**Kick-off memo: stabilized camera turret**

Our aerial and tracking crews need a gyro-stabilized camera gimbal: a closed turret that hangs from a helicopter bracket, crane or camera car and keeps a cinema camera steady and level. We plan to build 30 a year.

**Payload.** Camera and zoom lens up to 17 kg, at 3 g in any attitude (500 N). The body is up to 200 x 120 x 140 mm, with the lens axis at mid-height, two 3/8-16 threads underneath, 70 mm apart, and two pairs of M5 threads on top, 28 mm apart and 90 mm from pair to pair. The 30-300 mm zoom is 350 mm long and 136 mm across its front, with a 3/8-16 thread underneath. Crews use 15 mm rods at 60 mm centres, 85 mm above the lens axis.

**Picture.** At 300 mm the line of sight should hold to 20 microradians, about one pixel.

**Motion.** Endless pan, roll at least 75 degrees each way, tilt from 40 up to 120 down, all at 100 degrees/s. The horizon must hold while looking straight down.

**Mount.** Six M8 screws on a 200 mm circle round a 150 mm spigot.

**Room.** In every attitude, within a cylinder 1,050 mm across and 1,000 mm deep under the mounting face.

**Mass.** 59 kg with the heaviest payload.

**Surroundings.** Flight at 120 knots, counted as 200 N on the nose; rain, strong sun, -20 to 50 °C. No cable may show outside.

**Supply and data.** 28 V DC, 336 W continuous, with dips to 19 V. Our junction box gives CAN and takes video by optical fibre.

**Handling.** The pod opens without tools. With the power off, the camera must not swing down. The tilt can be locked for transport.

**Cost.** Aim for a build cost of 45,000 dollars, without camera and lens.

Processes and suppliers are open.

# The design

**One pixel is finer than any gear**

A tooth error of 0.01 mm at a radius of 60 mm turns the camera by 170 microradians, eight times the allowance. Large direct-drive motors would avoid teeth, but wind and seal friction would still act straight on the camera. So I split the work. Three geared outer axes steer a closed pod and take the wind. Three short-travel axes without gears carry the camera inside, out of the wind. The outer axes follow, to keep the inner ones centred.

**Looking straight down sets the order of the axes**

With pan, then tilt, then roll, a camera that looks down has its roll axis parallel to pan, and the horizon can't be held. With pan, roll, tilt, two axes line up only at 90 degrees of roll. I stop roll at 85.

So an arm reaches down behind the pod, with the roll joint at its foot, and a yoke holds the pod at both sides. A one-legged yoke would be lighter. But pod and heaviest payload are about 44 kg, or 1.3 kN at 3 g, and on a lever of 215 mm one tilt joint would take 275 N m. Two legs share it as 640 N each.

The axes cross 445 mm under the mounting face. The nose's farthest edge is 430 mm from the tilt axis, so the turret reaches 875 mm down. Pan stands 25 mm behind tilt, which makes the swept circle about 910 mm.

**Three short links under the camera**

Nested rings round the camera would have to clear its rods, at a radius of 98 mm or more, and large thin rings flex. Instead, three pivots in series sit below the platform, and their axes all meet at the pivots' centre. Two lean 30 degrees from vertical, so 5 degrees about one tips the platform by 2.5. Each runs in a pair of 7201 angular-contact bearings, clamped free of play.

Four flat voice coils stand on the base, with their magnets on the platform, so no coil lead has to cross to the moving stage. Their faces are square to lines from the centre, which keeps the 4 mm gap nearly constant. At 1 A they give 4 x 7 N x 0.158 m = 4.4 N m in yaw and 4 x 7 x 0.073 x sin 40° = 1.3 N m in the weakest lean. The heaviest platform, about 26 kg, trimmed to within 1 mm, needs 0.8 N m at 3 g. Brass weights and plates do the trimming.

**Torque against the wind**

Each outer axis has two gearmotors on one gear, biased against each other. A single motor would leave 0.12 mm of play at the teeth, which is 0.11 degrees at tilt. One motor frame, one pinion and one drive board serve all three axes, which helps the cost.

- Pan, 156 teeth on 18: 2 x 2 N m x 8.67 x 0.95 = 33 N m. With roughly 3 kg m² it reaches 100 degrees/s in about 0.16 s.
- Roll, 120 teeth: 25 N m rated, 71 peak.
- Tilt, 96 teeth: the same motor would give 20 N m.

When the pod looks down, its long nose shows the air about 0.017 m³ more area moment than its tail. At 2.3 kPa and a drag coefficient of 0.65 that is 25 N m. Tilt therefore gets an 18:1 gearhead instead of 10:1, for 34 N m rated and 97 peak, and still turns at 131 degrees/s. A 22:1 gearhead would give 43 N m, but only 85 degrees/s in a dip to 19 V. The same wind from the side loads roll, which has nothing to spare. Tilt's 18:1 motor would cure that, but slow roll to 104 degrees/s, and to 104 x 19 / 24 = 82 in such a dip, so roll needs one between: 12:1 gives up to 30 N m, and 82 x 18 / 12 = 123 degrees/s in the dip. The model still has 10:1.

Thin-section angular-contact bearings run round hollow axles. The roll pair is spaced apart, since it carries the overhang. On the idle side of tilt the outer rings may slide, so yoke and pod needn't match exactly in width.

**Castings, and what they weigh**

Arm, yoke and the pod's middle band are hollow and doubly curved. Carbon laminate would be lightest, but needs moulds and much handwork for 30 sets; milling from solid wastes most of a large block. The cost aim decides for cored sand castings in A356, with walls of 4 to 5 mm and milled joint faces. Just above the arm's foot, 55 kg at 3 g on a 0.37 m lever is 600 N m. Two 5 mm skins, 245 wide and 44 apart, carry it at 11 MPa. The foot itself, cut open for joint and cover, still has to be tested.

Axles, hubs and gears are turned from 7075; the gears are hobbed and hard-anodised. Pinions are hardened steel. The inner base and platform are laser-cut and bent 5052 sheet, which needs no tooling.

**A sealed pod with a long nose**

Front and rear shells are vacuum-formed ASA, 3 mm thick, which stands sunlight unpainted. Four draw latches hold each against a foam seal. The window is clear for 168 mm, before a lens of 136.

A 2.5 kg steel weight in the tail balances the nose, by estimate to 0.5 N m, so I fit no brake. An M8 screw through the yoke locks the pod for transport. At the ends of roll and tilt, a pin meets hard polyurethane buffers.

Camera and electronics give off about 110 W. Two fans drive the air along the aluminium band, which passes the heat out.

**Power and light through turning joints**

Pan turns endlessly, so a slip ring with 15 A tracks and a fibre rotary joint sit on its axis. From there a 5.5 mm bus cable and a fibre run inside the arm, through the roll axle, along the yoke's legs and through the tilt axles. Roll and tilt only twist them. At 19 V the supply is 17.7 A; four cores each way carry 4.4 A each.

Gearmotors, bearings, encoders, slip ring, fibre-optic gyro, voice coils and latches are bought.

**Building it and opening it**

The bearing cartridges come first, with shims picked to clamp their rings. Then the pan joint goes on the arm, and the roll joint and yoke on its foot. The band, with its electronics and rear shell, is held between the yoke's legs, and both tilt cartridges are pushed out from inside. The inner stage is built on the bench and slides in from the front, and the camera follows on a dovetail. For service the front shell comes off, and six screws open each joint cover at roll and tilt; on the driven side of tilt the lock screw comes out first.

**Check against the brief**

- Payload, 500 N at 3 g: to be tested, above all at the arm's opened foot and in the platform's 5 mm sheet, where an estimated 100 MPa stands against a yield of about 190. A 4 mm sheet would carry 100 x (5/4)² = 156 MPa, too thin a margin with people below.
- 20 microradians at 300 mm: to be tested.
- Motion: met. Pan is endless, roll ±85, tilt 42 up and 137 down; tilt is slowest, at 131 degrees/s.
- Horizon while looking down: met by the order of the axes.
- Camera, rod and mounting interfaces: met, with camera threads 70 apart below and 28 by 90 on top, rods 60 apart and 85 up, and six M8 on 200 round a 150 spigot.
- Room: met, 910 by 875 mm.
- Mass: missed. The estimate is 63 kg with a 10.3 kg camera and lens, about 70 with 17 kg. This is the price of the castings. Will you accept 70 kg, with the cooling fins on top, or pay for arm and yoke in carbon laminate, whose saving I'd first have to work out?
- 120 knots: looking straight down, tilt has 34 N m against 25; slanting attitudes, where lift adds its moment, must be worked out. Roll needs all its rated torque in the worst side wind, hence the 12:1 gearhead. To be tested, with the front shell under the 200 N.
- Rain and sun: seals and ASA are provided; to be tested. ASA softens from about 90 °C and the band beside it nears that without sun, so the fins must protect the shells too.
- -20 to 50 °C: missed, by estimate. In the cold, aluminium seats close on the bearing rings. In still air the band's 0.32 m² at 10 W/m²K runs 34 K above the air, too hot for a camera at 50 °C. The seats' play must be worked out for -20 °C and, on the axles, which swell inside their rings, for the heat. At 50 + 34 = 84 °C, without sun, the band also burns a hand; it needs outside fins, sized to the camera's limit in full sun, which add mass. Fins can't cool below the air, and the pod's own air stays warmer than the band by a step still to be measured, so the camera itself must be rated at least that much above 50 °C. Neither the fins nor the seats' new play is in the model yet, and it can't be released without them.
- No outside cables: met.
- CAN and video by fibre: met; CAN enters with the supply, the fibre has its own receptacle.
- 336 W, or 12 A: met while holding, at an estimated 2.8 + 4.5 = 7.3 A; missed while every drive slews at its full rating, at 9.6 + 4.5 = 14.1 A. The controller's limits, still to be set, are to allow this and the motor peaks for 3 seconds, and then to hold the motors to 12 - 4.5 = 7.5 A, also for the drive boards' sake. Can your junction box give 13.7 + 4.5 = 18.2 A that long? If not, 12 A must be the limit throughout.
- 19 V dips: just missed at rated load, by estimate. The 24 V motors slow down, tilt to about 131 x 19 / 24 = 104 degrees/s with its 18:1 gearhead, whose 34 N m still beats the wind's 25. Under load the windings take 2.5 A x 1.3 ohm = 3.3 V, which leaves 131 x (19 - 3.3) / (24 - 3.3) = 99. A 16:1 gearhead, not drawn yet, would give 111 and 30 N m; that speed must still be tested under load.
- Opening without tools and transport lock: met.
- Power off: to be tested. Friction must hold the last 0.5 N m, or tilt needs a brake.
- Cost: not costed; quotes must be set against the 45,000 dollars before release. Castings, formed shells and shared drives serve it.

Two more trade-offs. By estimate the tilt buffers stop the pod in 1.7 degrees, where the nose has 1.55 + 3 = 4.55. With stops at 45 up and 140 down it would have only 1.55, so I set both 3 degrees further in, which the brief leaves free, so that no struck nose drops glass. And the window may shade the corners at 30 mm, so that needs a test with each lens.

design.py (build123d, millimetres) builds the pieces and their assembly, and ends with product, the parts list, where each made piece names the folder of its shop programs. Its other words: bodies: what moves as one, the first standing still; joins: how the copies of a body hold; joints: a tree, each at 0 in the pose drawn; stops: copies that meet at the end of a range; couples: gears, screws, belts and cables; cables: drawn only; order: each copy with the way it comes from, and how far; show: about six seconds of the product at work; stands: false if it is held, hung or bolted down; mounted: what a wall, door or bench holds; yearly: how many are made in a year; spec: the ratings, loads, sizes and flows of such a product; drives: what moves each axis; tools: tool points with their payload; tolerances: datums, sizes and fits that matter, by piece. Part 1 of 4:

FILE: design.py
"""Six-axis gyro-stabilized camera gimbal: pan, roll and tilt outside, three fine axes inside the pod."""

import functools
import math
from collections import defaultdict
from typing import NamedTuple

from build123d import *


# Sizes count from the point where roll and tilt cross; x runs from nose to tail.
AXIS_HEIGHT = 200
PAN_X, PAN_FLOOR, DRUM_TURN = 25, 400, -38.5
ROLL_FLOOR, TILT_FLOOR = 394, 239
ROLL_RANGE, TILT_RANGE = (-85, 85), (-137, 42)
GLUE = 0.2  # bond line between machined faces
PILOT, HUB_PILOT = 0.02, 0.05  # play of a centring spigot and of a hub in its link, on the radius
PRESS, PIN_PRESS = 0.01, 0.03  # interference of a pivot bearing's seat and of a hub's pin, both on the diameter
RING_PLAY = 0.015
PITCH = {3: 0.5, 4: 0.7, 5: 0.8, 8: 1.25}
CLEAR = {3: 3.4, 4: 4.5, 5: 5.5, 8: 9}

ARM_WALL, YOKE_WALL, BAND_WALL, FLANGE_WALL = 5, 4, 5, 7
ARM_HALF, ARM_INNER_EDGE, ARM_OUTER_EDGE = 127.5, 12, 7
HEAD_Z, HEAD_R = 353, 122
HEAD_MOUTH, HEAD_WALL, HEAD_BOLT_R = 90, 8, 106
HEAD_SKIRT = [(353, 0), (347, 2), (342, 8), (337, 19), (332, 37), (321, 68)]  # height, shift toward the tail
FOOT_Z, FOOT_R, FOOT_FRONT, FOOT_BACK = 14, 128, 378, 440
FOOT_BEVEL, FOOT_BOSS = 15, 16  # the nose passes the bevel; the bosses take the roll housing's screws
# inner edge x, z; outer edge x, z; hollow of the inner face; crown of the outer face
ARM_ROWS = [(-115, 306, -115, 351, 8, 0), (-68, 304, -68, 351, 12, 0), (-21, 301, -21, 351, 17, 0), (26, 298, 26, 350, 21, 0),
            (74, 295, 78, 342, 23, 4), (122, 291, 130, 334, 23, 8), (171, 280, 187, 323, 23, 10), (220, 261, 243, 301, 22, 10),
            (266, 232, 298, 273, 22, 10), (307, 193, 348, 235, 22, 10), (341, 146, 390, 186, 22, 8), (365, 99, 414, 124, 17, 6),
            (380, 52, 419, 60, 6, 5), (383, 8, 416, 4, 2, 4)]
HUB_R, HUB_IN, COVER_Y, TOE = 127, 223, 273, 9.5
BOSS_R, BOSS_FRONT, BOSS_BACK, BOSS_WALL, BOSS_PAD_R = 97, 352, 367, 12, 87
HUB_SEAT, HUB_PAD_R, HUB_RIB = 10, 103, 36  # the wall to which a tilt housing is screwed, and the rib that feeds it in the mould
YOKE_DRAFT = 2.5
# inner x, y; outer x, y; half height; crown of the outer face; outer and inner corner radius
YOKE_ROWS = [(0, 224, 0, 271, 126, 3, 6, 6), (45, 224, 45, 279, 126, 3, 10, 7), (90, 224, 92, 287, 126, 5, 19, 8),
             (133, 222, 142, 293, 126, 9, 27, 9), (174, 213, 196, 280, 126, 14, 28, 10), (214, 193, 245, 246, 125, 15, 25, 11),
             (251, 163, 289, 205, 120, 13, 20, 14), (285, 126, 329, 156, 109, 10, 17, 20), (311, 84, 355, 104, 96, 5, 13, 23),
             (325, 42, 365, 52, 91, 3, 10, 24), (328, 0, 366, 0, 90, 3, 9, 23)]
BAND_ROWS = [(-134, 214, 198.5), (-8, 215.5, 200), (118, 214, 198.5)]  # x, half width, half height
BAND_FRONT, BAND_MID, BAND_BACK = (row[0] for row in BAND_ROWS)
BAND_FLAT, CHEEK_R, CHEEK_LENGTH, CHEEK_END = 217, 125, 130, 66
CHEEK_SLOPE = [(0, 0), (10, 3), (26, 8), (46, 16), (86, 32)]  # depth under the flat, growth of the outline
MOUTH_DEPTH, MOUTH_WALL, RIB_HEIGHT, RIB_WIDTH, SEAM_GASKET = 9, 3, 12, 5, 4
BAND_BORE, BAND_SEAT_R, BAND_SEAT, BAND_PAD_R, BAND_PAD, BAND_BOLTS = 77, 95, 3, 99, 9, 82  # the milled seat of a band insert, and the thick wall under it
WEAR_RING, WEAR_RING_R, WEAR_RING_Y = 0.5, (87, 94), BAND_FLAT + GLUE / 2
CAST_STOCK = 2  # on the faces of a casting that are milled
FOAM_FREE, LIP_SQUEEZE = 1.5, 0.7  # a foam gasket is cut this many times its fitted thickness; a lip is bent so far

SHELL = 3
FRONT_ROWS = [(-366, 139, 139), (-348, 141, 141), (-328, 143, 142.5), (-308, 146.5, 145), (-288, 153.5, 150.5), (-269, 163.5, 158),
              (-250, 176, 167.5), (-228, 189, 178.5), (-204, 199.5, 187), (-178, 206, 192), (-152, 208.9, 193.7), (-128, 209.8, 194.4),
              (-104, 210.5, 195.1)]
REAR_ROWS = [(88, 210.5, 195.1), (112, 209.8, 194.4), (133, 208.9, 193.7), (154, 206.5, 191.5), (177, 196, 182), (199, 177, 165),
             (221, 150, 141), (242, 118, 112), (258, 84, 80), (269, 49, 47), (275, 15, 15)]
SHELL_TUCK = MOUTH_DEPTH - SEAM_GASKET
VENT_D, TAIL_FLAT = 12, 269
POD_WEIGHT, POD_WEIGHT_BORE, POD_WEIGHT_BOLTS = [(40, 0), (72, 10), (88, 18), (88, 21)], 14, 28  # radius and depth; it balances the nose about the tilt axis

# Nose
NOSE_R, NECK_X, COLLAR_X, BEVEL_X, NOSE_X = 141.5, -348, -381, -401, -417
NOSE_FACE_R, RECESS_R, WINDOW_R = 106, 101, 84
GLASS_R, GLASS, GLASS_ROOM, GLASS_X, RETAINER, RETAINER_X = 89, 4, 1.6, -408, 3.5, -409
RETAINER_BOLTS, RETAINER_ANGLES = 95, (52, 128, 232, 308)
GASKET = 1
NECK_BORE, NECK_BOLTS, NECK_SCREWS, NECK_WEB, NECK_PLAY = 128, 133, 12, 5, 0.6  # the shell's flange, with play for its growth against the collar
NECK_EDGE, NECK_TOOL_EDGE = 3.5, 1  # where the sheet turns into the flange
NOSE_WALL, NOSE_HOLLOW = 2.5, (104, 124, -406.5)

# Latches
LATCH_ANGLES, LATCH_PAD, LATCH_WIDTH, LATCH_SCREWS = (55, 125, 235, 305), 205.5, 16, (41, 51)
KEEPER_X, KEEPER_DROP, KEEPER_SLOPE, KEEPER_SCREWS, CATCH_X = -33, 9.5, 8.5, (-3, 7), -46
LATCH_BOSS, KEEPER_PAD = (24, 12, 10), (20, 12, 8)  # inside, they keep the threads blind

# Covers
COVER_R, COVER_RIM, COVER_CROWN, COVER_SEAT = 125, 5.5, 10.5, 3.7
COVER_MOUTH, COVER_LAND, COVER_GASKET, COVER_BOSS = 105, 110, 2, 13
COVER_BOLTS, COVER_ANGLES = 114, range(45, 405, 60)
SCALLOP_R, BADGE, BADGE_Z = 15, (116, 76), 7.5
LOCK_X, LOCK_Z, LOCK_OUT = -3, -113, 297
LOCK_BUSH_D, LOCK_BUSH_IN, LOCK_BUSH_LENGTH, LOCK_THREAD, LOCK_GLAND, LOCK_TURNS = 14, 220, 51, 16, (11.3, 2.5), 15
MOUTH_FLAT = 102  # under the axis, in the driven hub's mouth: it leaves wall and gasket land beside the lock bush
LOCK_BORE, LOCK_SOCKET_D, LOCK_SOCKET_LENGTH, LOCK_SOCKET_DEPTH = 8.2, 12, 13, 10

# Pan drum, from the underside of its floor
DRUM_R, DRUM_STEP_R, FLANGE_R, RING_R = 116.5, 118.5, 119, 115
LOBE_R, LOBE_STEP_R, LOBE_BLEND = 40.5, 43, 10
DRUM_BOTTOM, DRUM_STEP, DRUM_TOP, MOUNT_FACE, SEAL_PLATE = -15.5, 18.5, 25, 45, 1.5
RING_BOTTOM, RING_TOP, RING_SCREW_Z, RING_SCREW_ANGLES = -45, -18, -28, (-66, 54, 174)
CAP_HEIGHT, CAP_TAPER, CAP_BOLTS = 27, 10, 30
FLANGE_ROOM, DRUM_ROOM, LOBE_ROOM, INSERT_R = MOUNT_FACE - 3.5, 105, 36.5, 112
REBATE, REBATE_DEPTH, DRUM_GASKET = 2.5, 1.6, 2
PANEL_ANGLE, PANEL_Z, PANEL_DEPTH, PANEL_END = 35, (-14, 11), 1.5, 10
PANEL_R = DRUM_R - PANEL_DEPTH + PANEL_END
SOCKET_ANGLES, SOCKET_Z = (217, 323), -6
MOUNT_BOLTS, SPIGOT_R, SPIGOT = 100, 75, 3  # aircraft mount: 6 x M8 on a 200 circle round a 150 spigot
LID_BOLTS, LID_ANGLES, LID_DOWELS = 111.5, (0, 90, 180, 225, 270, 315), (70, 250)
RECEPTACLE_X, RECEPTACLE_D, RECEPTACLE_FLANGE, RECEPTACLE_SCREWS = 54, 20, 28.6, (23, 23)  # MIL-DTL-38999 shell 13, square flange
SLIP_RING_R, SLIP_RING_BOLTS, ROTOR_R, ROTOR_FLAT, STRAP_BOLTS = 22, 26.5, 12, 10.5, 86.5

# Outer joints, from the underside of the floor that carries the motors; +y points between the motors
MODULE, PINION_TEETH, BACKLASH = 1.25, 18, 0.06
FLOOR, GEAR_TOP, GEAR_BOTTOM, BEARING_TOP, SHOULDER, LAND = 6, -2, -12, -14, 2.5, 2.5
RING_SHIM, FLOAT = 0.5, 1  # a shim is picked from 0.4 to 1.1 and lapped, so that its rings are nipped 0.03 when the screws are home; end float of the idle side
PINION_BOTTOM, PINION_TOP, PINION_HUB, PINION_HUB_R, CROSS_PIN, CROSS_PIN_Z = -13, -1, 4.2, 9, (3, 16), 1.2
MOTOR_R, MOTOR_LENGTH, MOTOR_PILOT_R, MOTOR_BOLTS, MOTOR_FLANGE, MOTOR_SHAFT_R = 26.5, 34, 14, 31, 4.5, 5
MOTOR_TORQUE, GEAR_EFFICIENCY = (2.0, 5.6), 0.95  # rated and peak
TILT_MOTOR_LENGTH, TILT_MOTOR_TORQUE = 38, (3.4, 9.6)  # geared lower, against the air on a pod that looks down
AXLE_WALL, HUB_WALL = 10, 9
READHEAD_R, READHEAD_SCREWS, DOWEL_D, STOP_PIN_D = 6, 10, 6, 8
STOP_BLOCK, STOP_SCREWS, BUFFER_R, BUFFER, BUFFER_DROP = (31, 12, 13), (16, 26), 4, 6, 5.5
BUFFER_PROUD = 1.2  # then the mounting arm meets the block itself
END_STOP, END_STOP_SCREWS, END_STOP_HOLE_D, END_STOP_TOE = (29, 12, 13), (12, 24), 5.3, 7  # at roll and tilt; toed in and held by close holes, it clears gear and skirt
END_BUFFER_R, END_BUFFER, END_BUFFER_DROP, END_BUFFER_STUD = 6, 15, 6.5, 5
CLIP_HEIGHT, BUS_D, IDLER_WINDOWS, IDLER_WINDOW_D = 12, 5.5, 63, 40
BOARD, BOARD_SIZE, BOARD_HOLES, SPACER = 1.6, (84, 50), (76, 42), 8
THERMAL_PAD, THERMAL_PAD_Y = (44, 20, 9), 1  # squeezed under a drive board's bridges, it leads their heat into the floor


class JointSize(NamedTuple):
    bore: float  # the bearings' inside, outside and width, and the space between them
    outer: float
    width: float
    gap: float
    teeth: int
    spread: float  # of each motor from +y
    clock: float  # of each motor's flange from the radius
    screws: int
    seat: float  # where the hub's flange bears on its link
    bolts: float  # radius of that flange's screws
    pin: tuple  # radius and angle of the pin that clocks it
    pin_d: float
    board: tuple  # x, y and turn of the drive board
    floor: float = FLOOR  # in a thicker one, motors and readhead stand in pockets

    @property
    def bearing_bottom(self):
        return BEARING_TOP - 2 * self.width - self.gap

    @property
    def hub_end(self):
        return self.bearing_bottom - SHOULDER - 1.5

    @property
    def axle_bolts(self):
        return (self.bore - AXLE_WALL) / 2

    @property
    def hub_r(self):
        return self.outer / 2 + HUB_WALL

    @property
    def gear_bolts(self):
        return (self.outer + HUB_WALL) / 2

    @property
    def track(self):
        return MODULE * self.teeth / 2 - 4

    @property
    def centres(self):
        return MODULE * (self.teeth + PINION_TEETH) / 2

    @property
    def motor_angles(self):
        return 90 - self.spread, 90 + self.spread


PAN = JointSize(150, 166, 8, 0, 156, 60, 55, 8, -26, 98.5, (98.5, 270), DOWEL_D, (0, -62, 0))
ROLL = JointSize(100, 125, 13, 4, 120, 25, 90, 8, -24, 79, (81.5, 270), STOP_PIN_D, (-66, 9, -90), 12)
TILT = JointSize(70, 90, 10, 0, 96, 25, 70, 6, -32, 69, (69, 222.5), STOP_PIN_D, (0, -62, 0))
HUB_FLANGE = {PAN: (105, 6), ROLL: (89, 5), TILT: (76, 6)}  # radius, thickness
TILT_PILOT_R, INSERT = 62, 10
YOKE_INSERT_R = 110.5
SKIRT = {ROLL: (97, 102, -21), TILT: (86, 90, -18.5)}  # a housing's inside, its pilot, and the end that carries the seal
HOUSING_FLANGE = {ROLL: (114, FOOT_FRONT - ROLL_FLOOR), TILT: (100, HUB_IN + HUB_SEAT - TILT_FLOOR)}  # radius, and where it bears on its link
HOUSING_BOLTS = {ROLL: (107.5, range(-60, 270, 30)), TILT: (95, (30, 90, 150, 210, 260, 330))}  # uneven, so that a housing goes on one way only
STOPS = {ROLL: (2.5, ROLL_RANGE), TILT: (0, TILT_RANGE)}  # how far a buffer stands outside the pin's circle, and the range
INLET_BOARD = (0, 62, 180)

# Inner stage; its three pivots lie on rays from the centre
PIVOT_LEAN, LINK_HALF, ROLL_LINK_HALF = 30, 16, 13
EAR_IN, EAR_OUT, EAR, EAR_TIP, BARREL_HALF = 118, 160, 6, 13, 19
PIVOT_D, PIVOT_BEARING_D, PIVOT_BEARING, BARREL_BORE, SHIM = 12, 32, 10, 27, 1  # 7201 B, back to back
BARREL_IN, BARREL_OUT = EAR_IN + EAR + SHIM, EAR_OUT - EAR - SHIM
PIVOT_R, PIVOT_HEAD_D, PIVOT_SEAT_D = PIVOT_D / 2 - 0.004, 16, PIVOT_BEARING_D - PRESS
PIVOT_KEY_D = 17  # the way to the yaw pivot's screw
PIVOT_DRAW, PIVOT_THREAD, PIVOT_WASHER = 1, 12, 2  # a shaft ends short of its washer, so that the screw draws the inner rings together
CLINCH_D = 6.4  # seat of an M5 clinch nut
FINE_RANGE, FINE_YAW_RANGE = (-5, 5), (-4, 4)
PLATE, PLATFORM_PLATE, PETAL_ANGLE = 4, 5, 62  # the sheets of inner base and platform, each bent to an inner radius of its own thickness
BASE_Z, PLATFORM_Z = -168, -85  # undersides
MOTOR_WAYS, SENSOR_WAYS = (40, 140, 220, 320), (90, 270)
COIL_SEAT, SENSOR_SEAT, MAGNET_SEAT = 188, 167, 155  # outer faces of the petals, from the centre
MOTOR_RISE, SENSOR_RISE, PETAL_WIDTH, PETAL_END, PETAL_SCREWS = 10, 10, 46, 32, 15
COIL_LENGTH, COIL_HEIGHT, COIL_FORCE, COIL_RATED, COIL_PEAK = 68, 10, 7, 1, 3  # N/A across the petal; A
COIL_LEG, COIL_LEG_Y, POLE_LENGTH, POLE_WIDTH = 14, 20, 40, 38  # a pole overhangs its leg by 12 each way; full yaw moves it 11
POLE_IRON, POLE_HEIGHT, POLE_ARCH = 9, 6, 3.5  # the poles fall away toward their outer edges, which so clear the coil at the stops
STOP_HOLE_R, STOP_RING_R, YAW_STOP_X, YAW_STOP_GAP = 22, 10.5, 104, 8.2
BASE_X, SPINE_FRONT, SPINE_HALF, SPINE, SPINE_SCREWS = (-122, 146), -112, 25, 12, 15
MOUNT_SCREWS, CARRIER_SCREWS = [(x, y) for x in (114, 135) for y in (-9, 9)], [(x, y) for x in (-9, 9) for y in (-31, 27)]
RAIL_X, RAIL_Z, RAIL_WIDTH, RAIL_HALF, RAIL_SCREWS, ISOLATOR, ISOLATOR_R = (-98, 82), 183, 26, 60, 42, 15, 12.5
RAIL_BOLTS, RAIL_HEAD_Z, MOUNT_HOLE_D, MOUNT_SLEEVE_D, REBOUND, REBOUND_R, SNUBBER = 12, 198.6, 12, 8, 8, 10, 2
MOUNT_HEIGHT = ISOLATOR + PLATE + REBOUND
SIDE_X, SIDE_Y = 55, TILT_FLOOR + TILT.hub_end - ISOLATOR  # the side isolators stand on the tilt hubs, level with the stage's centre of mass
OUTRIGGER, OUTRIGGER_TIP, OUTRIGGER_SCREWS = 12, 10, (16, 80)
OUTRIGGER_OUTSIDE, OUTRIGGER_INSIDE = [(94, -164), (150, -125, 40), (SIDE_Y, -50, 40)], [(172, -35, 40), (138, -103, 40), (88, -140, 20), (62, -155, 10)]
GYRO_X, GYRO_BOLTS, GYRO_LEAD, GROMMET_R = -78, 26, (-52, -100), 8
TRAY, TRAY_SIZE, MAIN_BOARD_X, MAIN_BOARD_SIZE, MAIN_BOARD_HOLES = 3, (204, 132), -48, (70, 116), (62, 108)
MODULES, MODULE_SCREWS = {"DC converter": (30, -33), "Fibre converter": (30, 33)}, 32
WING_X, WING_WIDTH, WING_LENGTH, WING_ANGLE, WING_BEND_R = 53, 66, 74, 45, 3
FAN, FAN_HEIGHT, FAN_BORE, FAN_SCREWS, FAN_OUT = 60, 15, 56, (50, 50), 41

# Payload
CAMERA, LENS_LENGTH, LENS_FRONT_D, LENS_BARREL_D, LENS_RING_D = (200, 120, 140), 350, 136, 114, 128
LENS_RINGS, LENS_SUPPORT_X, SUPPORT_SCREWS, LENS_DRIVER_X, LENS_DRIVER = (-70, -125, -185), -205, 18, 65, (84, 26, 62)
DOVETAIL_X, DOVETAIL_HALF, DOVETAIL, DOVETAIL_SLOPE, CAMERA_SCREWS = (-220, 190), 32, 10, 30, (60, 130)
JAW_X, JAW_LENGTH, JAW_HEEL, JAW_HEIGHT, JAW_SCREWS, JAW_DOWELS, JAW_SCREW_Y = 10, 120, 54, 9, (-48, -14, 48), (-31, 31), 42
GIB, GIB_TAPER, GIB_PROUD, GIB_SCREW = 13, 1.5, 6, (36.5, 4)  # its width at the jaws' middle; degrees
GIB_BLOCK_X, GIB_BLOCK, GIB_BLOCK_Y, GIB_BLOCK_SCREWS = -74, 14, (32, 66), (47, 59)
SAFETY_X, SLIDE_TRAVEL, TONGUE_HALF, TONGUE_END = -155, 20, 20, -177  # the slot ends the slide; the plate has a thread at each length of the slot
ROD_D, ROD_Y, ROD_Z, ROD_X = 15, 30, 85, (-225, 232)  # 15 mm lens rods at 60 centres, 85 from the lens axis
CLAMP_X, CLAMP_SCREWS, CLAMP_TOP, CLAMP_HALF, PINCH_Y, SLIT = (20, 110), 14, 12, 49, 43, 1.5
WEIGHT, WEIGHT_HALF, WEIGHT_NECK = 15, 50, 13
TRIM_X, TRIM_REACH, TAIL_X, TAIL_REACH = (162, 178), 34, (201, 217), 85
TRIM_PLATE, TRIM_Y, SIDE_PLATES, TOP_PLATES = (72, 26, 4), 103, (2, 0), 6  # stacked left, right and on top; each moves the platform's centre of mass by 0.35
PLATFORM_TOP = PLATFORM_Z + PLATFORM_PLATE

MIN = (Align.CENTER, Align.CENTER, Align.MIN)
MAX = (Align.CENTER, Align.CENTER, Align.MAX)
FLIP = Rot(180, 0, 0)


def polar(radius, angle):
    return radius * math.cos(math.radians(angle)), radius * math.sin(math.radians(angle))


def ring(radius, angles, z=0, turn=Location()):
    """Places on a circle about Z; a number for angles spaces so many evenly, half a step from +X."""
    if isinstance(angles, int):
        angles = [(k + 0.5) * 360 / angles for k in range(angles)]
    return [Rot(0, 0, a) * Pos(radius, 0, z) * turn for a in angles]


def grid(size, z=0, turn=Location()):
    return [Pos(x * size[0] / 2, y * size[1] / 2, z) * turn for x in (-1, 1) for y in (-1, 1)]


def corners(points):
    """The outline through points (r, z) or (r, z, chamfer)."""
    out = []
    for k, (r, z, *chamfer_size) in enumerate(points):
        for other in (points[k - 1], points[(k + 1) % len(points)]) if chamfer_size else ():
            part = chamfer_size[0] / math.dist((r, z), other[:2])
            out.append((r + (other[0] - r) * part, z + (other[1] - z) * part))
        out += [] if chamfer_size else [(r, z)]
    return out


def half_section(points):
    """The face that a turned piece is revolved from."""
    return Face(Wire.make_polygon([(r, 0, z) for r, z in corners(points)]))


def outline(points, plane=Plane.XY):
    """A face through points (x, y) or (x, y, corner radius)."""
    face = Face(Wire.make_polygon([p[:2] for p in points]))
    face = face if face.normal_at().Z > 0 else -face
    for x, y, radius in (p for p in points if len(p) == 3):
        face = face.fillet_2d(radius, [face.vertices().sort_by_distance((x, y, 0))[0]])
    return plane * face


def tube(inner, outer, bottom, top, edge=0):
    chamfered = (edge,) if edge else ()
    return [(inner, bottom, *(chamfered if inner else ())), (outer, bottom, *chamfered), (outer, top, *chamfered), (inner, top, *(chamfered if inner else ()))]


def rod(plane, radius, start, end):
    return Solid.make_cylinder(radius, end - start, plane.offset(start))


class Drilled(BasePartObject):
    """A hole that goes down from its place, through steps (diameter, depth)."""

    def __init__(self, *steps, above=0):
        points, top = [(0, above)], above
        for d, depth in steps:
            points, top = points + [(d / 2, top), (d / 2, -depth)], -depth
        super().__init__(Solid.revolve(half_section(points + [(0, top)]), 360, Axis.Z), mode=Mode.SUBTRACT)


class Tapped(Drilled):
    """A blind thread, with its tap drill three pitches deeper."""

    def __init__(self, d, depth):
        super().__init__((d, depth), (d - PITCH[d], depth + 3 * PITCH[d]))


class Countersunk(BasePartObject):
    """A clearance hole for an ISO 10642 head."""

    def __init__(self, d, depth, above=0):
        r, head = CLEAR[d] / 2, 1.12 * d
        super().__init__(Solid.revolve(half_section([(0, above), (head + above, above), (r, r - head), (r, -depth), (0, -depth)]), 360, Axis.Z), mode=Mode.SUBTRACT)


def turned(points):
    with BuildPart() as piece:
        revolve(half_section(points), Axis.Z)
    return piece.part


# ---------------------------------------------------------------- Arm


def arm_section(row, wall=0):
    """A cut across the arm, a little wider than it is: hollow toward the pod, crowned outside."""
    xi, zi, xo, zo, hollow, crown = row
    inner, outer, side = Vector(xi, 0, zi), Vector(xo, 0, zo), Vector(0, ARM_HALF + 8, 0)
    out, fall = (outer - inner).normalized(), (side.Y / (ARM_HALF - 5)) ** 2
    arcs = [[p + out * rise * (1 - fall) - side, p + out * rise, p + out * rise * (1 - fall) + side]
            for p, rise in ((inner + out * wall, hollow), (outer - out * wall, crown))]
    lower, upper = (Edge.make_spline(points, parameters=[0, 0.5, 1]) for points in arcs)
    return Wire([lower, Edge.make_line(arcs[0][2], arcs[1][2]), upper.reversed(), Edge.make_line(arcs[1][0], arcs[0][0])])


HEAD = Plane((PAN_X, 0, HEAD_Z), x_dir=(0, 1, 0))
FOOT = Plane((0, 0, FOOT_Z), x_dir=(0, 1, 0), z_dir=(1, 0, 0))


def cover_bosses(face):
    """Behind a cover's face; they keep its threads blind."""
    return [rod(Plane(face.location * place), 5.5, -COVER_BOSS, 0) for place in ring(COVER_BOLTS, COVER_ANGLES)]


def roll_bolts():
    return [Plane.YZ.offset(FOOT_FRONT).location * place for place in ring(*HOUSING_BOLTS[ROLL])]


def foot(wall):
    """Bevelled in front, down to the roll housing's flange."""
    front, edge, back = FOOT_FRONT + 0.4 * wall, FOOT_FRONT + FOOT_BEVEL + 0.4 * wall, FOOT_BACK - (FLANGE_WALL if wall else 0)
    circles = [(front, 0, FOOT_R - FOOT_Z), (edge, FOOT_Z, FOOT_R), (back, FOOT_Z, FOOT_R)]
    bevel = Solid.make_loft([Wire.make_circle(r - wall, Plane((x, 0, z), x_dir=(0, 0, 1), z_dir=(1, 0, 0))) for x, z, r in circles[:2]], True)
    return bevel + rod(Plane((0, 0, FOOT_Z), x_dir=(0, 0, 1), z_dir=(1, 0, 0)), FOOT_R - wall, edge, back)


@functools.cache
def arm_body(wall=0):
    """The arm's outside, or with a wall the room inside it."""
    face_wall = FLANGE_WALL if wall else 0
    with BuildPart() as arm:
        add(Solid.make_loft([arm_section(row, wall) for row in ARM_ROWS]))
        with BuildSketch(Plane.XY.offset(-50)):
            with Locations((PAN_X + 300, 0)):
                SlotCenterToCenter(600, 2 * (ARM_HALF - wall))
        extrude(amount=450, mode=Mode.INTERSECT)
        for which, radius in ((-2, ARM_INNER_EDGE), (-1, ARM_OUTER_EDGE)):
            skin = arm.faces().filter_by(GeomType.BSPLINE).sort_by(SortBy.AREA)[which]
            fillet([e for e in skin.edges() if e.center().Z > 2 * FOOT_Z], radius - wall)
        skirt = Solid.make_loft([Wire.make_circle(HEAD_R - wall, Plane((PAN_X + shift, 0, z - wall))) for z, shift in HEAD_SKIRT])
        above_underside = Solid.make_loft([arm_section((xi, zi, 3 * xo - 2 * xi, 3 * zo - 2 * zi, *rest), 10) for xi, zi, xo, zo, *rest in ARM_ROWS[:9]])
        add(skirt & above_underside)
        add(foot(wall))
        add(rod(FOOT, FOOT_R - 3 + wall, FOOT_FRONT - 40, FOOT_FRONT + face_wall), mode=Mode.SUBTRACT)
        if wall:
            bosses = [rod(Plane(place), 6, 0, FOOT_BOSS) for place in roll_bolts()]
            add([rod(HEAD, HEAD_BOLT_R, -HEAD_WALL, 0), *cover_bosses(FOOT.offset(FOOT_BACK)), *bosses], mode=Mode.SUBTRACT)
        else:
            fillet(arm.faces().sort_by(Axis.X)[-1].edges(), 2)
    return arm.part


def arm_openings(out=1, stock=0):
    return [rod(HEAD, HEAD_MOUTH, -HEAD_WALL - 2, out), rod(FOOT, COVER_MOUTH, FOOT_BACK - 8, FOOT_BACK + out),
            rod(Plane.YZ, SKIRT[ROLL][1] - stock, FOOT_FRONT - out, FOOT_FRONT + FOOT_BOSS + 1)]


def make_arm():
    with BuildPart() as arm:
        add(arm_body())
        add(arm_body(ARM_WALL), mode=Mode.SUBTRACT)
        add(arm_openings(), mode=Mode.SUBTRACT)
        with Locations(*(place * FLIP for place in roll_bolts())):
            Tapped(5, 10)
        with Locations(FOOT.offset(FOOT_BACK)), Locations(*ring(COVER_BOLTS, COVER_ANGLES)):
            Tapped(4, 7.5)
        with Locations(Pos(PAN_X, 0, HEAD_Z) * Rot(0, 0, DRUM_TURN)), Locations(*ring(PAN.bolts, flange_angles(PAN))):
            Drilled((5, HEAD_WALL))
    return arm.part


# ---------------------------------------------------------------- Yoke


def yoke_section(row, wall, side):
    """An upright cut across a leg: a rounded box whose faces fall away from the parting."""
    xi, yi, xo, yo, half, crown, outer_r, inner_r = row
    inner, across = Vector(xi, side * yi, 0), Vector(xo - xi, side * (yo - yi), 0)
    near, far, h = wall, across.length - wall, half - wall
    fall = h * math.tan(math.radians(YOKE_DRAFT / 2))
    edge = far - crown * (h / 105) ** 2
    with BuildSketch() as section:
        with BuildLine():
            for up in (-1, 1):
                ThreePointArc((far, 0), (far - (far - edge + fall) / 4, up * h / 2), (edge, up * h))
                Polyline((edge, up * h), (near + fall, up * h), (near, 0))
        make_face()
        for x, radius in ((edge, outer_r), (near + fall, inner_r)):
            fillet([v for v in section.vertices() if math.isclose(v.X, x) and math.isclose(abs(v.Y), h)], radius - wall)
    return Plane(inner, x_dir=across, z_dir=across.cross(Vector(0, 0, 1))) * section.face().outer_wire()


def toed(side):
    """The face that carries a tilt cover; side -1 is the driven one."""
    c, s = polar(1, TOE)
    return Plane((0, side * COVER_Y, 0), x_dir=(c, side * s, 0), z_dir=(-s, side * c, 0))


def across(side, y, x=0, z=0):
    return Plane((x, side * y, z), x_dir=(0, 0, side), z_dir=(0, side, 0))


@functools.cache
def yoke_body(wall=0):
    with BuildPart() as yoke:
        add(Solid.make_loft([yoke_section(row, wall, -1) for row in YOKE_ROWS] + [yoke_section(row, wall, 1) for row in YOKE_ROWS[-2::-1]]))
        for side in (-1, 1):
            with BuildPart(mode=Mode.PRIVATE) as hub:
                add(rod(across(side, HUB_IN), HUB_R - wall, wall, 90))
                split(bisect_by=toed(side).offset(-wall), keep=Keep.BOTTOM)
                if not wall:
                    fillet(hub.faces().filter_by(GeomType.PLANE).edges(), 2)
            add(hub.part)
        if wall:
            add(rod(Plane.YZ, BOSS_PAD_R, BOSS_BACK - BOSS_WALL, BOSS_BACK), mode=Mode.SUBTRACT)
        else:
            add(rod(Plane.YZ, BOSS_R, BOSS_FRONT, BOSS_BACK))
        for side in (-1, 1) if wall else ():
            add([rod(toed(side), HUB_R - wall - 1, -FLANGE_WALL, 5), *cover_bosses(toed(side)), rod(across(side, HUB_IN), HUB_PAD_R, 0, HUB_SEAT)], mode=Mode.SUBTRACT)
            with Locations(across(side, HUB_IN, z=(HUB_PAD_R + HUB_R) / 2)):
                Box(HUB_RIB, HUB_RIB, HUB_SEAT, align=MIN, mode=Mode.SUBTRACT)
    return yoke.part


def yoke_openings(out=1, stock=0):
    driven, idle = (rod(toed(side), COVER_MOUTH, -10, out) for side in (-1, 1))
    return [driven.split(Plane.XY.offset(-MOUTH_FLAT)), idle,
            *(rod(across(side, HUB_IN), SKIRT[TILT][1] - stock, -out, HUB_SEAT + stock + 1) for side in (-1, 1)),
            rod(Plane.YZ, ROLL.hub_r - stock, BOSS_BACK - BOSS_WALL - 1, BOSS_BACK + out)]


def make_yoke():
    with BuildPart() as yoke:
        add(yoke_body())
        add(yoke_body(YOKE_WALL), mode=Mode.SUBTRACT)
        add(yoke_openings(), mode=Mode.SUBTRACT)
        for side in (-1, 1):
            with Locations(toed(side)), Locations(*ring(COVER_BOLTS, COVER_ANGLES)):
                Tapped(4, 7.5)
            with Locations(across(side, HUB_IN + HUB_SEAT)), Locations(*ring(*HOUSING_BOLTS[TILT])):
                Drilled((5, HUB_SEAT))
        with Locations(Plane.YZ.offset(BOSS_BACK)):
            with Locations(*ring(ROLL.bolts, flange_angles(ROLL))):
                Drilled((5, BOSS_WALL))
            with Locations(*ring(ROLL.pin[0], ROLL.pin[1:])):
                Drilled((ROLL.pin_d + 0.1, 7))
        with Locations(across(-1, COVER_Y + 2, LOCK_X, LOCK_Z)):
            Drilled((LOCK_BUSH_D, COVER_Y + 2 - HUB_IN))
    return yoke.part


def cover_section():
    """A shallow spherical crown, hollow underneath; it seats on its land, outside the gasket."""
    with BuildSketch(Plane.XZ) as section:
        with BuildLine():
            Polyline((0, COVER_CROWN), (0, BADGE_Z - 2), (72, BADGE_Z - 2), (87, COVER_GASKET), (COVER_LAND, COVER_GASKET), (COVER_LAND, 0),
                     (COVER_R, 0), (COVER_R, COVER_RIM - 1), (COVER_R - 1, COVER_RIM))
            TangentArc((0, COVER_CROWN), (COVER_R - 1, COVER_RIM), tangent=(1, 0))
        make_face()
    return section.sketch.face()


def scallop(angle, radius, shift=0):
    """The recess round a screw, flaring toward the rim."""
    with BuildSketch() as recess:
        with Locations(Rot(0, 0, angle)):
            add(outline([(COVER_BOLTS + shift - 1.75 * radius, 0, radius), (COVER_R + 12, -2.15 * radius), (COVER_R + 12, 2.15 * radius)]))
    return recess.sketch


def lock_hole():
    return toed(-1).to_local_coords(Vector(LOCK_X, -COVER_Y - 1, LOCK_Z))


def cover(lock):
    with BuildPart() as plate:
        revolve(cover_section(), Axis.Z)
        with BuildSketch(Plane.XY.offset(COVER_SEAT)):
            for angle in COVER_ANGLES:
                add(scallop(angle, SCALLOP_R))
            if lock:
                add(scallop(275, SCALLOP_R + 9, 4))
        extrude(amount=COVER_CROWN, mode=Mode.SUBTRACT)
        with BuildSketch(Plane.XY.offset(BADGE_Z)):
            RectangleRounded(*BADGE, 6)
        extrude(amount=COVER_CROWN, mode=Mode.SUBTRACT)
        with Locations(*ring(COVER_BOLTS, COVER_ANGLES, COVER_SEAT)):
            Drilled((CLEAR[4], COVER_SEAT))
        if lock:
            with Locations((lock_hole().X, lock_hole().Y, COVER_SEAT)):
                Drilled((10, COVER_SEAT))
    return plate.part


def make_lock_cover():
    return cover(True)


def make_cover():
    return cover(False)


def make_cover_gasket():
    return turned(tube(MOUTH_FLAT, COVER_LAND - 0.3, 0, FOAM_FREE * COVER_GASKET))


def lock_bush_profile():
    return tube(0, LOCK_BUSH_D / 2 - 0.05, 0, LOCK_BUSH_LENGTH, 0.5)


def make_lock_bush():
    with BuildPart() as bush:
        revolve(half_section(lock_bush_profile()), Axis.Z)
        with Locations(FLIP):
            Drilled(LOCK_GLAND, (LOCK_BORE, LOCK_BUSH_LENGTH - LOCK_THREAD), (8, LOCK_BUSH_LENGTH))
    return bush.part


def lock_socket_profile():
    return tube(0, LOCK_SOCKET_D / 2 - 0.05, -LOCK_SOCKET_LENGTH, 0, 0.5)


def make_lock_socket():
    with BuildPart() as socket:
        revolve(half_section(lock_socket_profile()), Axis.Z)
        Drilled((LOCK_BORE, LOCK_SOCKET_DEPTH))
    return socket.part


# ---------------------------------------------------------------- Pod


def oval(x, half_width, half_height):
    return Wire.make_ellipse(half_width + 0.001, half_height, Plane((x, 0, 0), x_dir=(0, 1, 0), z_dir=(1, 0, 0)))


def oval_plug(start, end, inset):
    _, half_width, half_height = BAND_ROWS[0]
    return Solid.extrude(Face(oval(start, half_width - inset, half_height - inset)), (end - start, 0, 0))


def cheek_outline(y, grow):
    """The flat round a tilt hub: a circle drawn out to both seams."""
    r, length, end = CHEEK_R + grow, CHEEK_LENGTH + grow, CHEEK_END + grow / 2
    tx, tz = polar(r, math.degrees(math.atan2(end, length) + math.acos(r / math.hypot(end, length))))
    edges = []
    for s in (1, -1):
        edges += Wire.make_polygon([(s * x, y, s * z) for x, z in ((tx, tz), (length, end), (length, -end), (tx, -tz))], close=False).edges()
        edges.append(Edge.make_three_point_arc((s * tx, y, -s * tz), (0, y, -s * r), (-s * tx, y, -s * tz)))
    return Wire(edges)


def latch_place(end, angle):
    """On a latch pad at a seam, x toward the band's middle; end is -1 in front and 1 behind."""
    (_, w, h), (c, s) = BAND_ROWS[0], polar(1, angle)
    touch = Vector(BAND_FRONT if end < 0 else BAND_BACK, w * w * c / math.hypot(w * c, h * s), h * h * s / math.hypot(w * c, h * s))
    normal = Vector(0, c, s)
    return Plane(touch + normal * (LATCH_PAD - touch.dot(normal)), x_dir=(-end, 0, 0), z_dir=normal).location


KEEPER = Pos(KEEPER_X, 0, -KEEPER_DROP) * Rot(0, -KEEPER_SLOPE, 0)


@functools.cache
def band_body(wall=0):
    with BuildPart() as band:
        add(Solid.make_loft([oval(x, w - wall, h - wall) for x, w, h in BAND_ROWS]))
        for side in (-1, 1):
            add(Solid.make_loft([cheek_outline(side * (BAND_FLAT - wall - depth), grow - wall) for depth, grow in CHEEK_SLOPE]))
        with Locations((BAND_MID, 0, 0)):
            Box(BAND_BACK - BAND_FRONT - (2 * (MOUTH_DEPTH + RIB_WIDTH) if wall else 0), 500, 500, mode=Mode.INTERSECT)
        if wall:
            add([rod(across(side, BAND_FLAT), BAND_PAD_R, -BAND_PAD, 0) for side in (-1, 1)], mode=Mode.SUBTRACT)
        for place in (latch_place(end, angle) for end in (-1, 1) for angle in LATCH_ANGLES):
            if wall:
                with Locations(place * Pos(sum(LATCH_SCREWS) / 2, 0, 0)):
                    Box(*LATCH_BOSS, align=MAX, mode=Mode.SUBTRACT)
            else:
                add(Solid.make_loft([place * Pos(x, 0, z) * Wire.make_rect(length, width) for x, z, length, width in ((36, 0, 64, 22), (40, -4.5, 78, 40))], True))
    return band.part


def band_openings(out=1, stock=0):
    depth, lip = MOUTH_DEPTH - stock, MOUTH_WALL + stock
    return [oval_plug(BAND_FRONT - out, BAND_FRONT + depth, lip), oval_plug(BAND_BACK - depth, BAND_BACK + out, lip),
            oval_plug(BAND_FRONT, BAND_BACK, RIB_HEIGHT), *(rod(across(side, BAND_FLAT), BAND_BORE - stock, -20, out) for side in (-1, 1))]


def rail_bolts():
    """Under the band, where the screws of the lower rails go in."""
    return [Pos(x, y, -RAIL_HEAD_Z) * FLIP for x in RAIL_X for y in (-RAIL_BOLTS, RAIL_BOLTS)]


def make_band():
    with BuildPart() as band:
        add(band_body())
        add(band_body(BAND_WALL), mode=Mode.SUBTRACT)
        for opening in band_openings():
            add(opening, mode=Mode.SUBTRACT)
        with Locations(*(latch_place(end, angle) * Pos(x, 0, 0) for end in (-1, 1) for angle in LATCH_ANGLES for x in LATCH_SCREWS)):
            Tapped(3, 5.5)
        for side in (-1, 1):
            add(rod(across(side, BAND_FLAT), BAND_SEAT_R, -BAND_SEAT, 1), mode=Mode.SUBTRACT)
            with Locations(across(side, BAND_FLAT - BAND_SEAT)), Locations(*ring(BAND_BOLTS, 8)):
                Drilled((4, BAND_PAD - BAND_SEAT))
        with Locations(*rail_bolts()):
            Countersunk(5, BAND_WALL + 2, above=2)
        with Locations(across(-1, BAND_FLAT, LOCK_X, LOCK_Z)):
            Drilled((LOCK_SOCKET_D, LOCK_SOCKET_LENGTH + 1))
    return band.part


def make_wear_ring():
    """The tilt seal's lip runs on it."""
    return turned(tube(*WEAR_RING_R, 0, WEAR_RING))


@functools.cache
def shell_body(end, wall=0):
    """A shell's outside before it is trimmed, or its inside; flats carry each keeper, the nose and the pod weight."""
    rows, moved = FRONT_ROWS if end < 0 else REAR_ROWS, []
    for k, (x, w, h) in enumerate(rows):
        a, b = rows[max(k - 1, 0)], rows[min(k + 1, len(rows) - 1)]
        lean_w, lean_h = (math.atan2(b[i] - a[i], b[0] - a[0]) for i in (1, 2))
        lean = (lean_w + lean_h) / 2
        shift = wall * math.sin(lean)
        moved.append((x + shift, *(size - wall / math.cos(own) + shift * math.tan(own) for size, own in ((w, lean_w), (h, lean_h)))))
    with BuildPart() as shell:
        add(Solid.make_loft([oval(*row) for row in moved]))
        for angle in LATCH_ANGLES:
            split(bisect_by=Plane(latch_place(end, angle) * KEEPER).offset(-wall), keep=Keep.BOTTOM)
        split(bisect_by=Plane((NECK_X if end < 0 else TAIL_FLAT, 0, 0), z_dir=(end, 0, 0)).offset(-wall), keep=Keep.BOTTOM)
        if end < 0:
            fillet(shell.faces().sort_by(Axis.X)[0].edges(), NECK_TOOL_EDGE if wall else NECK_EDGE)
    return shell.part


def shell(end, start, stop):
    with BuildPart() as skin:
        add(shell_body(end))
        with Locations(((start + stop) / 2, 0, 0)):
            Box(stop - start, 500, 500, mode=Mode.INTERSECT)
        add(shell_body(end, SHELL), mode=Mode.SUBTRACT)
        with Locations(*(latch_place(end, angle) * KEEPER * Pos(x, 0, 0) for angle in LATCH_ANGLES for x in KEEPER_SCREWS)):
            Drilled((CLEAR[3], SHELL + 1), above=1)
        with Locations(Plane.YZ.offset(TAIL_FLAT if end > 0 else NECK_X + SHELL)):
            Drilled((VENT_D + 0.5 if end > 0 else 2 * NECK_BORE, SHELL))
            with Locations(*(ring(POD_WEIGHT_BOLTS, 4) if end > 0 else ring(NECK_BOLTS, NECK_SCREWS))):
                Drilled((CLEAR[5] if end > 0 else CLEAR[4], SHELL))
    return skin.part


def make_front_shell():
    return shell(-1, NECK_X - 1, BAND_FRONT + SHELL_TUCK)


def make_rear_shell():
    return shell(1, BAND_BACK - SHELL_TUCK, TAIL_FLAT + 1)


def pod_weight_profile():
    return [(POD_WEIGHT_BORE, 0, 0.5), *((r, -depth) for r, depth in POD_WEIGHT), (POD_WEIGHT_BORE, -POD_WEIGHT[-1][1], 0.5)]


def make_pod_weight():
    """Fills the tail's dome, round the vent."""
    with BuildPart() as weight:
        revolve(half_section(pod_weight_profile()), Axis.Z)
        with Locations(*ring(POD_WEIGHT_BOLTS, 4)):
            Tapped(5, 11)
    return weight.part


def make_seam_gasket():
    _, half_width, half_height = BAND_ROWS[0]
    with BuildPart() as gasket:
        with BuildSketch():
            Ellipse(half_width - MOUTH_WALL - 0.3, half_height - MOUTH_WALL - 0.3)
            Ellipse(half_width - RIB_HEIGHT, half_height - RIB_HEIGHT, mode=Mode.SUBTRACT)
        extrude(amount=FOAM_FREE * SEAM_GASKET)
    return gasket.part


def make_keeper_pad():
    """Bonded inside a shell, it seals the holes of a keeper's screws and spreads their load."""
    with BuildPart() as pad:
        with BuildSketch():
            with Locations((sum(KEEPER_SCREWS) / 2, 0)):
                RectangleRounded(*KEEPER_PAD[:2], 4)
        extrude(amount=-KEEPER_PAD[2])
        with Locations(*((x, 0, 0) for x in KEEPER_SCREWS)):
            Tapped(3, 4.5)
    return pad.part


def nose_collar_profile():
    """Its back is relieved outside the screws, so that it seats on the flat of the shell's flange."""
    spigot, pilot = NOSE_R - NOSE_WALL - GLUE / 2, NECK_BORE - NECK_PLAY
    return [(spigot - 2, COLLAR_X - 8), (spigot, COLLAR_X - 8, 0.5), (spigot, COLLAR_X), (NOSE_R, COLLAR_X, 0.8), (NOSE_R, NECK_X - 1),
            (NECK_BOLTS + 2, NECK_X), (pilot, NECK_X), (pilot, NECK_X + SHELL, 0.5), (pilot - 2, NECK_X + SHELL), (pilot - 2, NECK_X - NECK_WEB), (spigot - 2, NECK_X - NECK_WEB)]


def make_nose_collar():
    with BuildPart() as collar:
        revolve(half_section(nose_collar_profile()), Axis.Z)
        with Locations(*ring(NECK_BOLTS, NECK_SCREWS, NECK_X)):
            Drilled((3, NECK_WEB))
    return collar.part


def front_ring_profile():
    seat, back = GLASS_X + GLASS + GASKET, RETAINER_X + 9
    return [(WINDOW_R, seat), (GLASS_R + GLASS_ROOM, seat), (GLASS_R + GLASS_ROOM, RETAINER_X), (RECESS_R, RETAINER_X), (RECESS_R, NOSE_X, 1),
            (NOSE_FACE_R, NOSE_X), (NOSE_R - 1, BEVEL_X - 1), (NOSE_R, BEVEL_X + 1), (NOSE_R, COLLAR_X, 0.8), (NOSE_R - NOSE_WALL, COLLAR_X, 0.5),
            (NOSE_R - NOSE_WALL, back, 1), (WINDOW_R, back)]


def make_front_ring():
    with BuildPart() as front:
        revolve(half_section(front_ring_profile()), Axis.Z)
        revolve(half_section(tube(*NOSE_HOLLOW, COLLAR_X)), Axis.Z, mode=Mode.SUBTRACT)
        with Locations(*ring(RETAINER_BOLTS, RETAINER_ANGLES, RETAINER_X, FLIP)):
            Tapped(3, 5.5)
    return front.part

def retainer_profile():
    return [(WINDOW_R, 0), (RECESS_R - 0.2, 0, 0.3), (RECESS_R - 0.2, RETAINER, 0.5), (GLASS_R, RETAINER), (GLASS_R - 1, RETAINER - 1), (WINDOW_R, RETAINER - 1, 0.5)]


def make_retainer():
    with BuildPart() as retainer:
        revolve(half_section(retainer_profile()), Axis.Z)
        with Locations(*ring(RETAINER_BOLTS, RETAINER_ANGLES, RETAINER)):
            Countersunk(3, RETAINER)
    return retainer.part


def make_window_gasket():
    return turned(tube(WINDOW_R, GLASS_R + GLASS_ROOM - 0.2, 0, GASKET + 0.2))


def make_pod_rail():
    """Lies across the band, its underside on the wall; drawn on its side."""
    half_width, half_height = BAND_ROWS[0][1] - BAND_WALL + 0.45, BAND_ROWS[0][2] - BAND_WALL + 0.45
    depth = lambda y: half_height * math.sqrt(1 - (y / half_width) ** 2) - RAIL_Z
    with BuildPart() as rail:
        with BuildSketch():
            with BuildLine():
                Polyline((-RAIL_HALF, -depth(RAIL_HALF)), (-RAIL_HALF, 0), (RAIL_HALF, 0), (RAIL_HALF, -depth(RAIL_HALF)))
                ThreePointArc((RAIL_HALF, -depth(RAIL_HALF)), (0, -depth(0)), (-RAIL_HALF, -depth(RAIL_HALF)))
            make_face()
        extrude(amount=RAIL_WIDTH / 2, both=True)
        with Locations(*(Pos(y, 0, 0) * Rot(-90, 0, 0) for y in (-RAIL_SCREWS, -RAIL_BOLTS, RAIL_BOLTS, RAIL_SCREWS))):
            Drilled((5, 14))
    return rail.part


def rail_points():
    return [(x, y) for x in RAIL_X for y in (-RAIL_SCREWS, RAIL_SCREWS)]


def tray_plan():
    with BuildSketch() as plan:
        with Locations((BAND_MID, 0)):
            RectangleRounded(*TRAY_SIZE, 8)
        with Locations((MAIN_BOARD_X, 0)):
            RectangleRounded(40, 80, 8, mode=Mode.SUBTRACT)
    return plan.sketch


WING_ROOT = TRAY_SIZE[1] / 2 + TRAY


def on_wing(side, out=FAN_OUT):
    """On a wing's underside, so far out from its bend; z points to the band's wall."""
    return Pos(WING_X, 0) * Rot(0, 0, 90 - 90 * side) * Pos(0, WING_ROOT, -WING_BEND_R) * Rot(-WING_ANGLE, 0, 0) * Pos(0, out, WING_BEND_R)


def make_tray():
    """A wing on each side holds a fan a little off the band's wall."""
    with BuildPart() as tray:
        extrude(tray_plan(), amount=TRAY)
        for side in (-1, 1):
            with Locations((WING_X, side * WING_ROOT / 2)):
                Box(WING_WIDTH, WING_ROOT, TRAY, align=MIN)
            root = Plane((WING_X, side * WING_ROOT, TRAY / 2), x_dir=(1, 0, 0), z_dir=(0, side, 0)) * Face(Wire.make_rect(WING_WIDTH, TRAY))
            revolve(root, Axis((0, side * WING_ROOT, -WING_BEND_R), (-side, 0, 0)), WING_ANGLE)
            with Locations(on_wing(side, WING_LENGTH / 2)):
                Box(WING_WIDTH, WING_LENGTH, TRAY, align=MIN)
            with Locations(on_wing(side) * Pos(0, 0, TRAY)):
                Drilled((FAN_BORE, TRAY))
                with Locations(*grid(FAN_SCREWS)):
                    Drilled((CLEAR[4], TRAY))
        with Locations(*((x, y, TRAY) for x, y in rail_points())):
            Drilled((CLEAR[5], TRAY))
        with Locations(*(Pos(MAIN_BOARD_X, 0, TRAY) * p for p in grid(MAIN_BOARD_HOLES)),
                       *(Pos(x + dx, y, TRAY) for x, y in MODULES.values() for dx in (-MODULE_SCREWS, MODULE_SCREWS))):
            Drilled((3, TRAY))
    return tray.part


# ---------------------------------------------------------------- Outer joints


def axle_profile(j):
    r, end = j.bore / 2, j.bearing_bottom - SHOULDER
    return [(r - AXLE_WALL, 1, 1), (r - AXLE_WALL, -13), (r - 4, -19), (r - 4, end, 1), (r + LAND, end, 0.3),
            (r + LAND, j.bearing_bottom), (r - RING_PLAY, j.bearing_bottom), (r - RING_PLAY, 1, 0.8)]


def axle(j):
    with BuildPart() as piece:
        revolve(half_section(axle_profile(j)), Axis.Z)
        with Locations(*ring(j.axle_bolts, j.screws, 1)):
            Tapped(5, 10)
    return piece.part


def collar_profile(j):
    return tube(j.bore / 2 + 0.02, j.bore / 2 + LAND - PILOT, BEARING_TOP + RING_SHIM, 1, 0.3)


def ring_shim(j, outer):
    """Lies on the upper bearing: under the gear's spigot, or under the collar."""
    radii = (j.outer / 2 - LAND, j.outer / 2 - 0.15) if outer else (j.bore / 2 + 0.15, j.bore / 2 + LAND)
    return turned(tube(*radii, 0, RING_SHIM))


def hub_profile(j, end_float=0):
    r, (flange, thick), shoulder = j.outer / 2, HUB_FLANGE[j], j.bearing_bottom - end_float
    inside = [(r + RING_PLAY, GEAR_BOTTOM, 0.5), (r + RING_PLAY, shoulder), (r - LAND, shoulder), (r - LAND, j.hub_end, 0.5)]
    if j is TILT:  # goes in from inside the pod, gear first
        pilot = TILT_PILOT_R - HUB_PILOT
        outside = [(flange, j.hub_end, 0.5), (flange, j.seat, 0.5), (pilot, j.seat), (pilot, j.seat + INSERT, 1), (j.hub_r, j.seat + INSERT)]
    else:
        pilot = j.hub_r - HUB_PILOT
        outside = [(pilot, j.hub_end, 1), (pilot, j.seat), (flange, j.seat, 0.5), (flange, j.seat + thick, 0.5), (j.hub_r, j.seat + thick)]
    return inside + outside + [(j.hub_r, GEAR_BOTTOM, 0.5)]


def flange_angles(j):
    """The flange's screws stand evenly, with the pin midway between two."""
    return [j.pin[1] + (k + 0.5) * 360 / j.screws for k in range(j.screws)]


def hub(j, end_float=0):
    thick = HUB_FLANGE[j][1]
    top = j.seat if j is TILT else j.seat + thick
    with BuildPart() as piece:
        revolve(half_section(hub_profile(j, end_float)), Axis.Z)
        with Locations(*ring(j.gear_bolts, 6, GEAR_BOTTOM)):
            Tapped(4, 8)
        with Locations(*ring(j.bolts, flange_angles(j), top)):
            Drilled((CLEAR[5], thick))
        with Locations(*ring(j.pin[0], j.pin[1:], top)):
            Drilled((j.pin_d - PIN_PRESS, thick))
        if j is PAN:
            with Locations(*ring(STRAP_BOLTS, (0, 180), j.hub_end, FLIP)):
                Tapped(3, 8)
        if j is TILT:
            with Locations(Pos(0, SIDE_X, j.hub_end) * FLIP):
                Tapped(5, 7.5)
    return piece.part


def toothed(teeth):
    """The outline of an involute spur gear with a tooth on +X."""
    pitch = MODULE * teeth / 2
    base, tip, root = pitch * math.cos(math.radians(20)), pitch + MODULE, pitch - 1.25 * MODULE
    involute = lambda r: math.degrees(math.tan(a := math.acos(min(base / r, 1))) - a)
    half = lambda r: 90 / teeth - math.degrees(BACKLASH / 2 / pitch) + involute(pitch) - involute(r)
    flank, edges = (max(base, root), pitch, tip), []
    for middle in (k * 360 / teeth for k in range(teeth)):
        rising, falling = ([polar(r, middle + side * half(r)) for r in flank] for side in (-1, 1))
        feet = [polar(root, middle + side * half(root)) for side in (-1, 1)]
        edges += [Edge.make_three_point_arc(*rising), Edge.make_line(rising[2], falling[2]), Edge.make_three_point_arc(*falling[::-1]),
                  Edge.make_line(feet[1], polar(root, middle + 360 / teeth - half(root)))]
        edges += [Edge.make_line(feet[0], rising[0]), Edge.make_line(falling[0], feet[1])] if base > root else []
    return Face(Wire(edges))


def gear_profile(j):
    """The spigot centres the gear and clamps the outer rings through their shim; the lip on top centres the encoder ring."""
    r, tip, end = j.outer / 2, MODULE * (j.teeth / 2 + 1), BEARING_TOP + RING_SHIM
    return [(r, GEAR_TOP), (r, GEAR_TOP + 1, 0.3), (r - LAND, GEAR_TOP + 1, 0.3), (r - LAND, end, 0.3), (r - 0.01, end, 0.3), (r - 0.01, GEAR_BOTTOM), (tip, GEAR_BOTTOM), (tip, GEAR_TOP)]


def gear(j):
    with BuildPart() as piece:
        extrude(Plane.XY.offset(GEAR_BOTTOM) * toothed(j.teeth), amount=GEAR_TOP - GEAR_BOTTOM, dir=(0, 0, 1))
        add(rod(Plane.XY, j.outer / 2 + 1, GEAR_BOTTOM, GEAR_TOP), mode=Mode.SUBTRACT)
        revolve(half_section(gear_profile(j)[:-2] + [(j.gear_bolts, GEAR_BOTTOM), (j.gear_bolts, GEAR_TOP)]), Axis.Z)
        with Locations(*ring(j.gear_bolts, 6, GEAR_TOP)):
            Drilled((7.5, 4.2), (CLEAR[4], GEAR_TOP - GEAR_BOTTOM))
    return piece.part


def idler_cap_profile():
    """Takes the gear's place on the idle side; it stands clear of the outer rings, which slide in their hub."""
    return tube(TILT.outer / 2 - LAND, TILT.hub_r, GEAR_BOTTOM, GEAR_BOTTOM + 5.8, 0.5)


def make_idler_cap():
    with BuildPart() as cap:
        revolve(half_section(idler_cap_profile()), Axis.Z)
        with Locations(*ring(TILT.gear_bolts, 6, GEAR_BOTTOM + 5.8)):
            Drilled((CLEAR[4], 5.8))
    return cap.part


def pinion_profile():
    tip = MODULE * (PINION_TEETH / 2 + 1)
    return [(0, PINION_BOTTOM), (tip, PINION_BOTTOM), (tip, PINION_TOP), (PINION_HUB_R, PINION_TOP), (PINION_HUB_R, PINION_HUB, 0.3), (0, PINION_HUB)]


def make_pinion():
    with BuildPart() as pinion:
        extrude(Plane.XY.offset(PINION_BOTTOM) * toothed(PINION_TEETH), amount=PINION_TOP - PINION_BOTTOM, dir=(0, 0, 1))
        revolve(half_section([(0, PINION_TOP), *pinion_profile()[3:]]), Axis.Z)
        with Locations((0, 0, PINION_HUB)):
            Drilled((2 * MOTOR_SHAFT_R, PINION_HUB - PINION_BOTTOM))
        with Locations(Pos(PINION_HUB_R, 0, CROSS_PIN_Z) * Rot(0, 90, 0)):
            Drilled((CROSS_PIN[0], 2 * PINION_HUB_R))
    return pinion.part


def motor_places(j, z=0):
    return ring(j.centres, j.motor_angles, z)


def motor_mounts(j):
    return [place * Rot(0, 0, side * j.clock) for place, side in zip(motor_places(j, FLOOR), (1, -1))]


def board_place(x, y, turn, z=FLOOR):
    return Pos(x, y, z) * Rot(0, 0, turn)


BUFFER_AT = Pos(BUFFER - BUFFER_PROUD, 0, -BUFFER_DROP) * Rot(0, -90, 0)
END_BUFFER_AT = Pos(0, 0, -END_BUFFER_DROP) * Rot(0, -90, 0)


def make_stop_block():
    """Hangs under the platform, with a buffer sunk in its end."""
    with BuildPart() as block:
        Box(*STOP_BLOCK, align=(Align.MIN, Align.CENTER, Align.MAX))
        fillet(block.edges().filter_by(Axis.Z), 1)
        with Locations(*((x, 0, 0) for x in STOP_SCREWS)):
            Drilled((4, STOP_BLOCK[2]))
        with Locations(BUFFER_AT):
            Drilled((2 * BUFFER_R + 1, 0), above=BUFFER)
            Tapped(3, 6)
    return block.part


def make_end_stop():
    """Hangs under a floor; the hard buffer on its end halts the pod before the nose reaches arm or yoke."""
    with BuildPart() as block:
        Box(*END_STOP, align=(Align.MIN, Align.CENTER, Align.MAX))
        fillet(block.edges().filter_by(Axis.Z).group_by(Axis.X)[-1], 3)
        with Locations(*((x, 0, 0) for x in END_STOP_SCREWS)):
            Drilled((5, END_STOP[2]))
        with Locations(END_BUFFER_AT):
            Tapped(4, END_BUFFER_STUD + 1)
    return block.part


def stop_places(j):
    """The stop pin meets a buffer at each end of the range."""
    outward, (low, high) = STOPS[j]
    ends = (-high, -low) if j is TILT else (low, high)
    return [Rot(0, 0, j.pin[1] + end) * Pos(j.pin[0], 0) * Rot(0, 0, side * (90 + END_STOP_TOE)) * Pos(j.pin_d / 2 + END_BUFFER, -side * outward)
            for end, side in zip(ends, (-1, 1))]


def stop_holes(places, z, screws=STOP_SCREWS):
    return [place * Pos(x, 0, z) for place in places for x in screws]
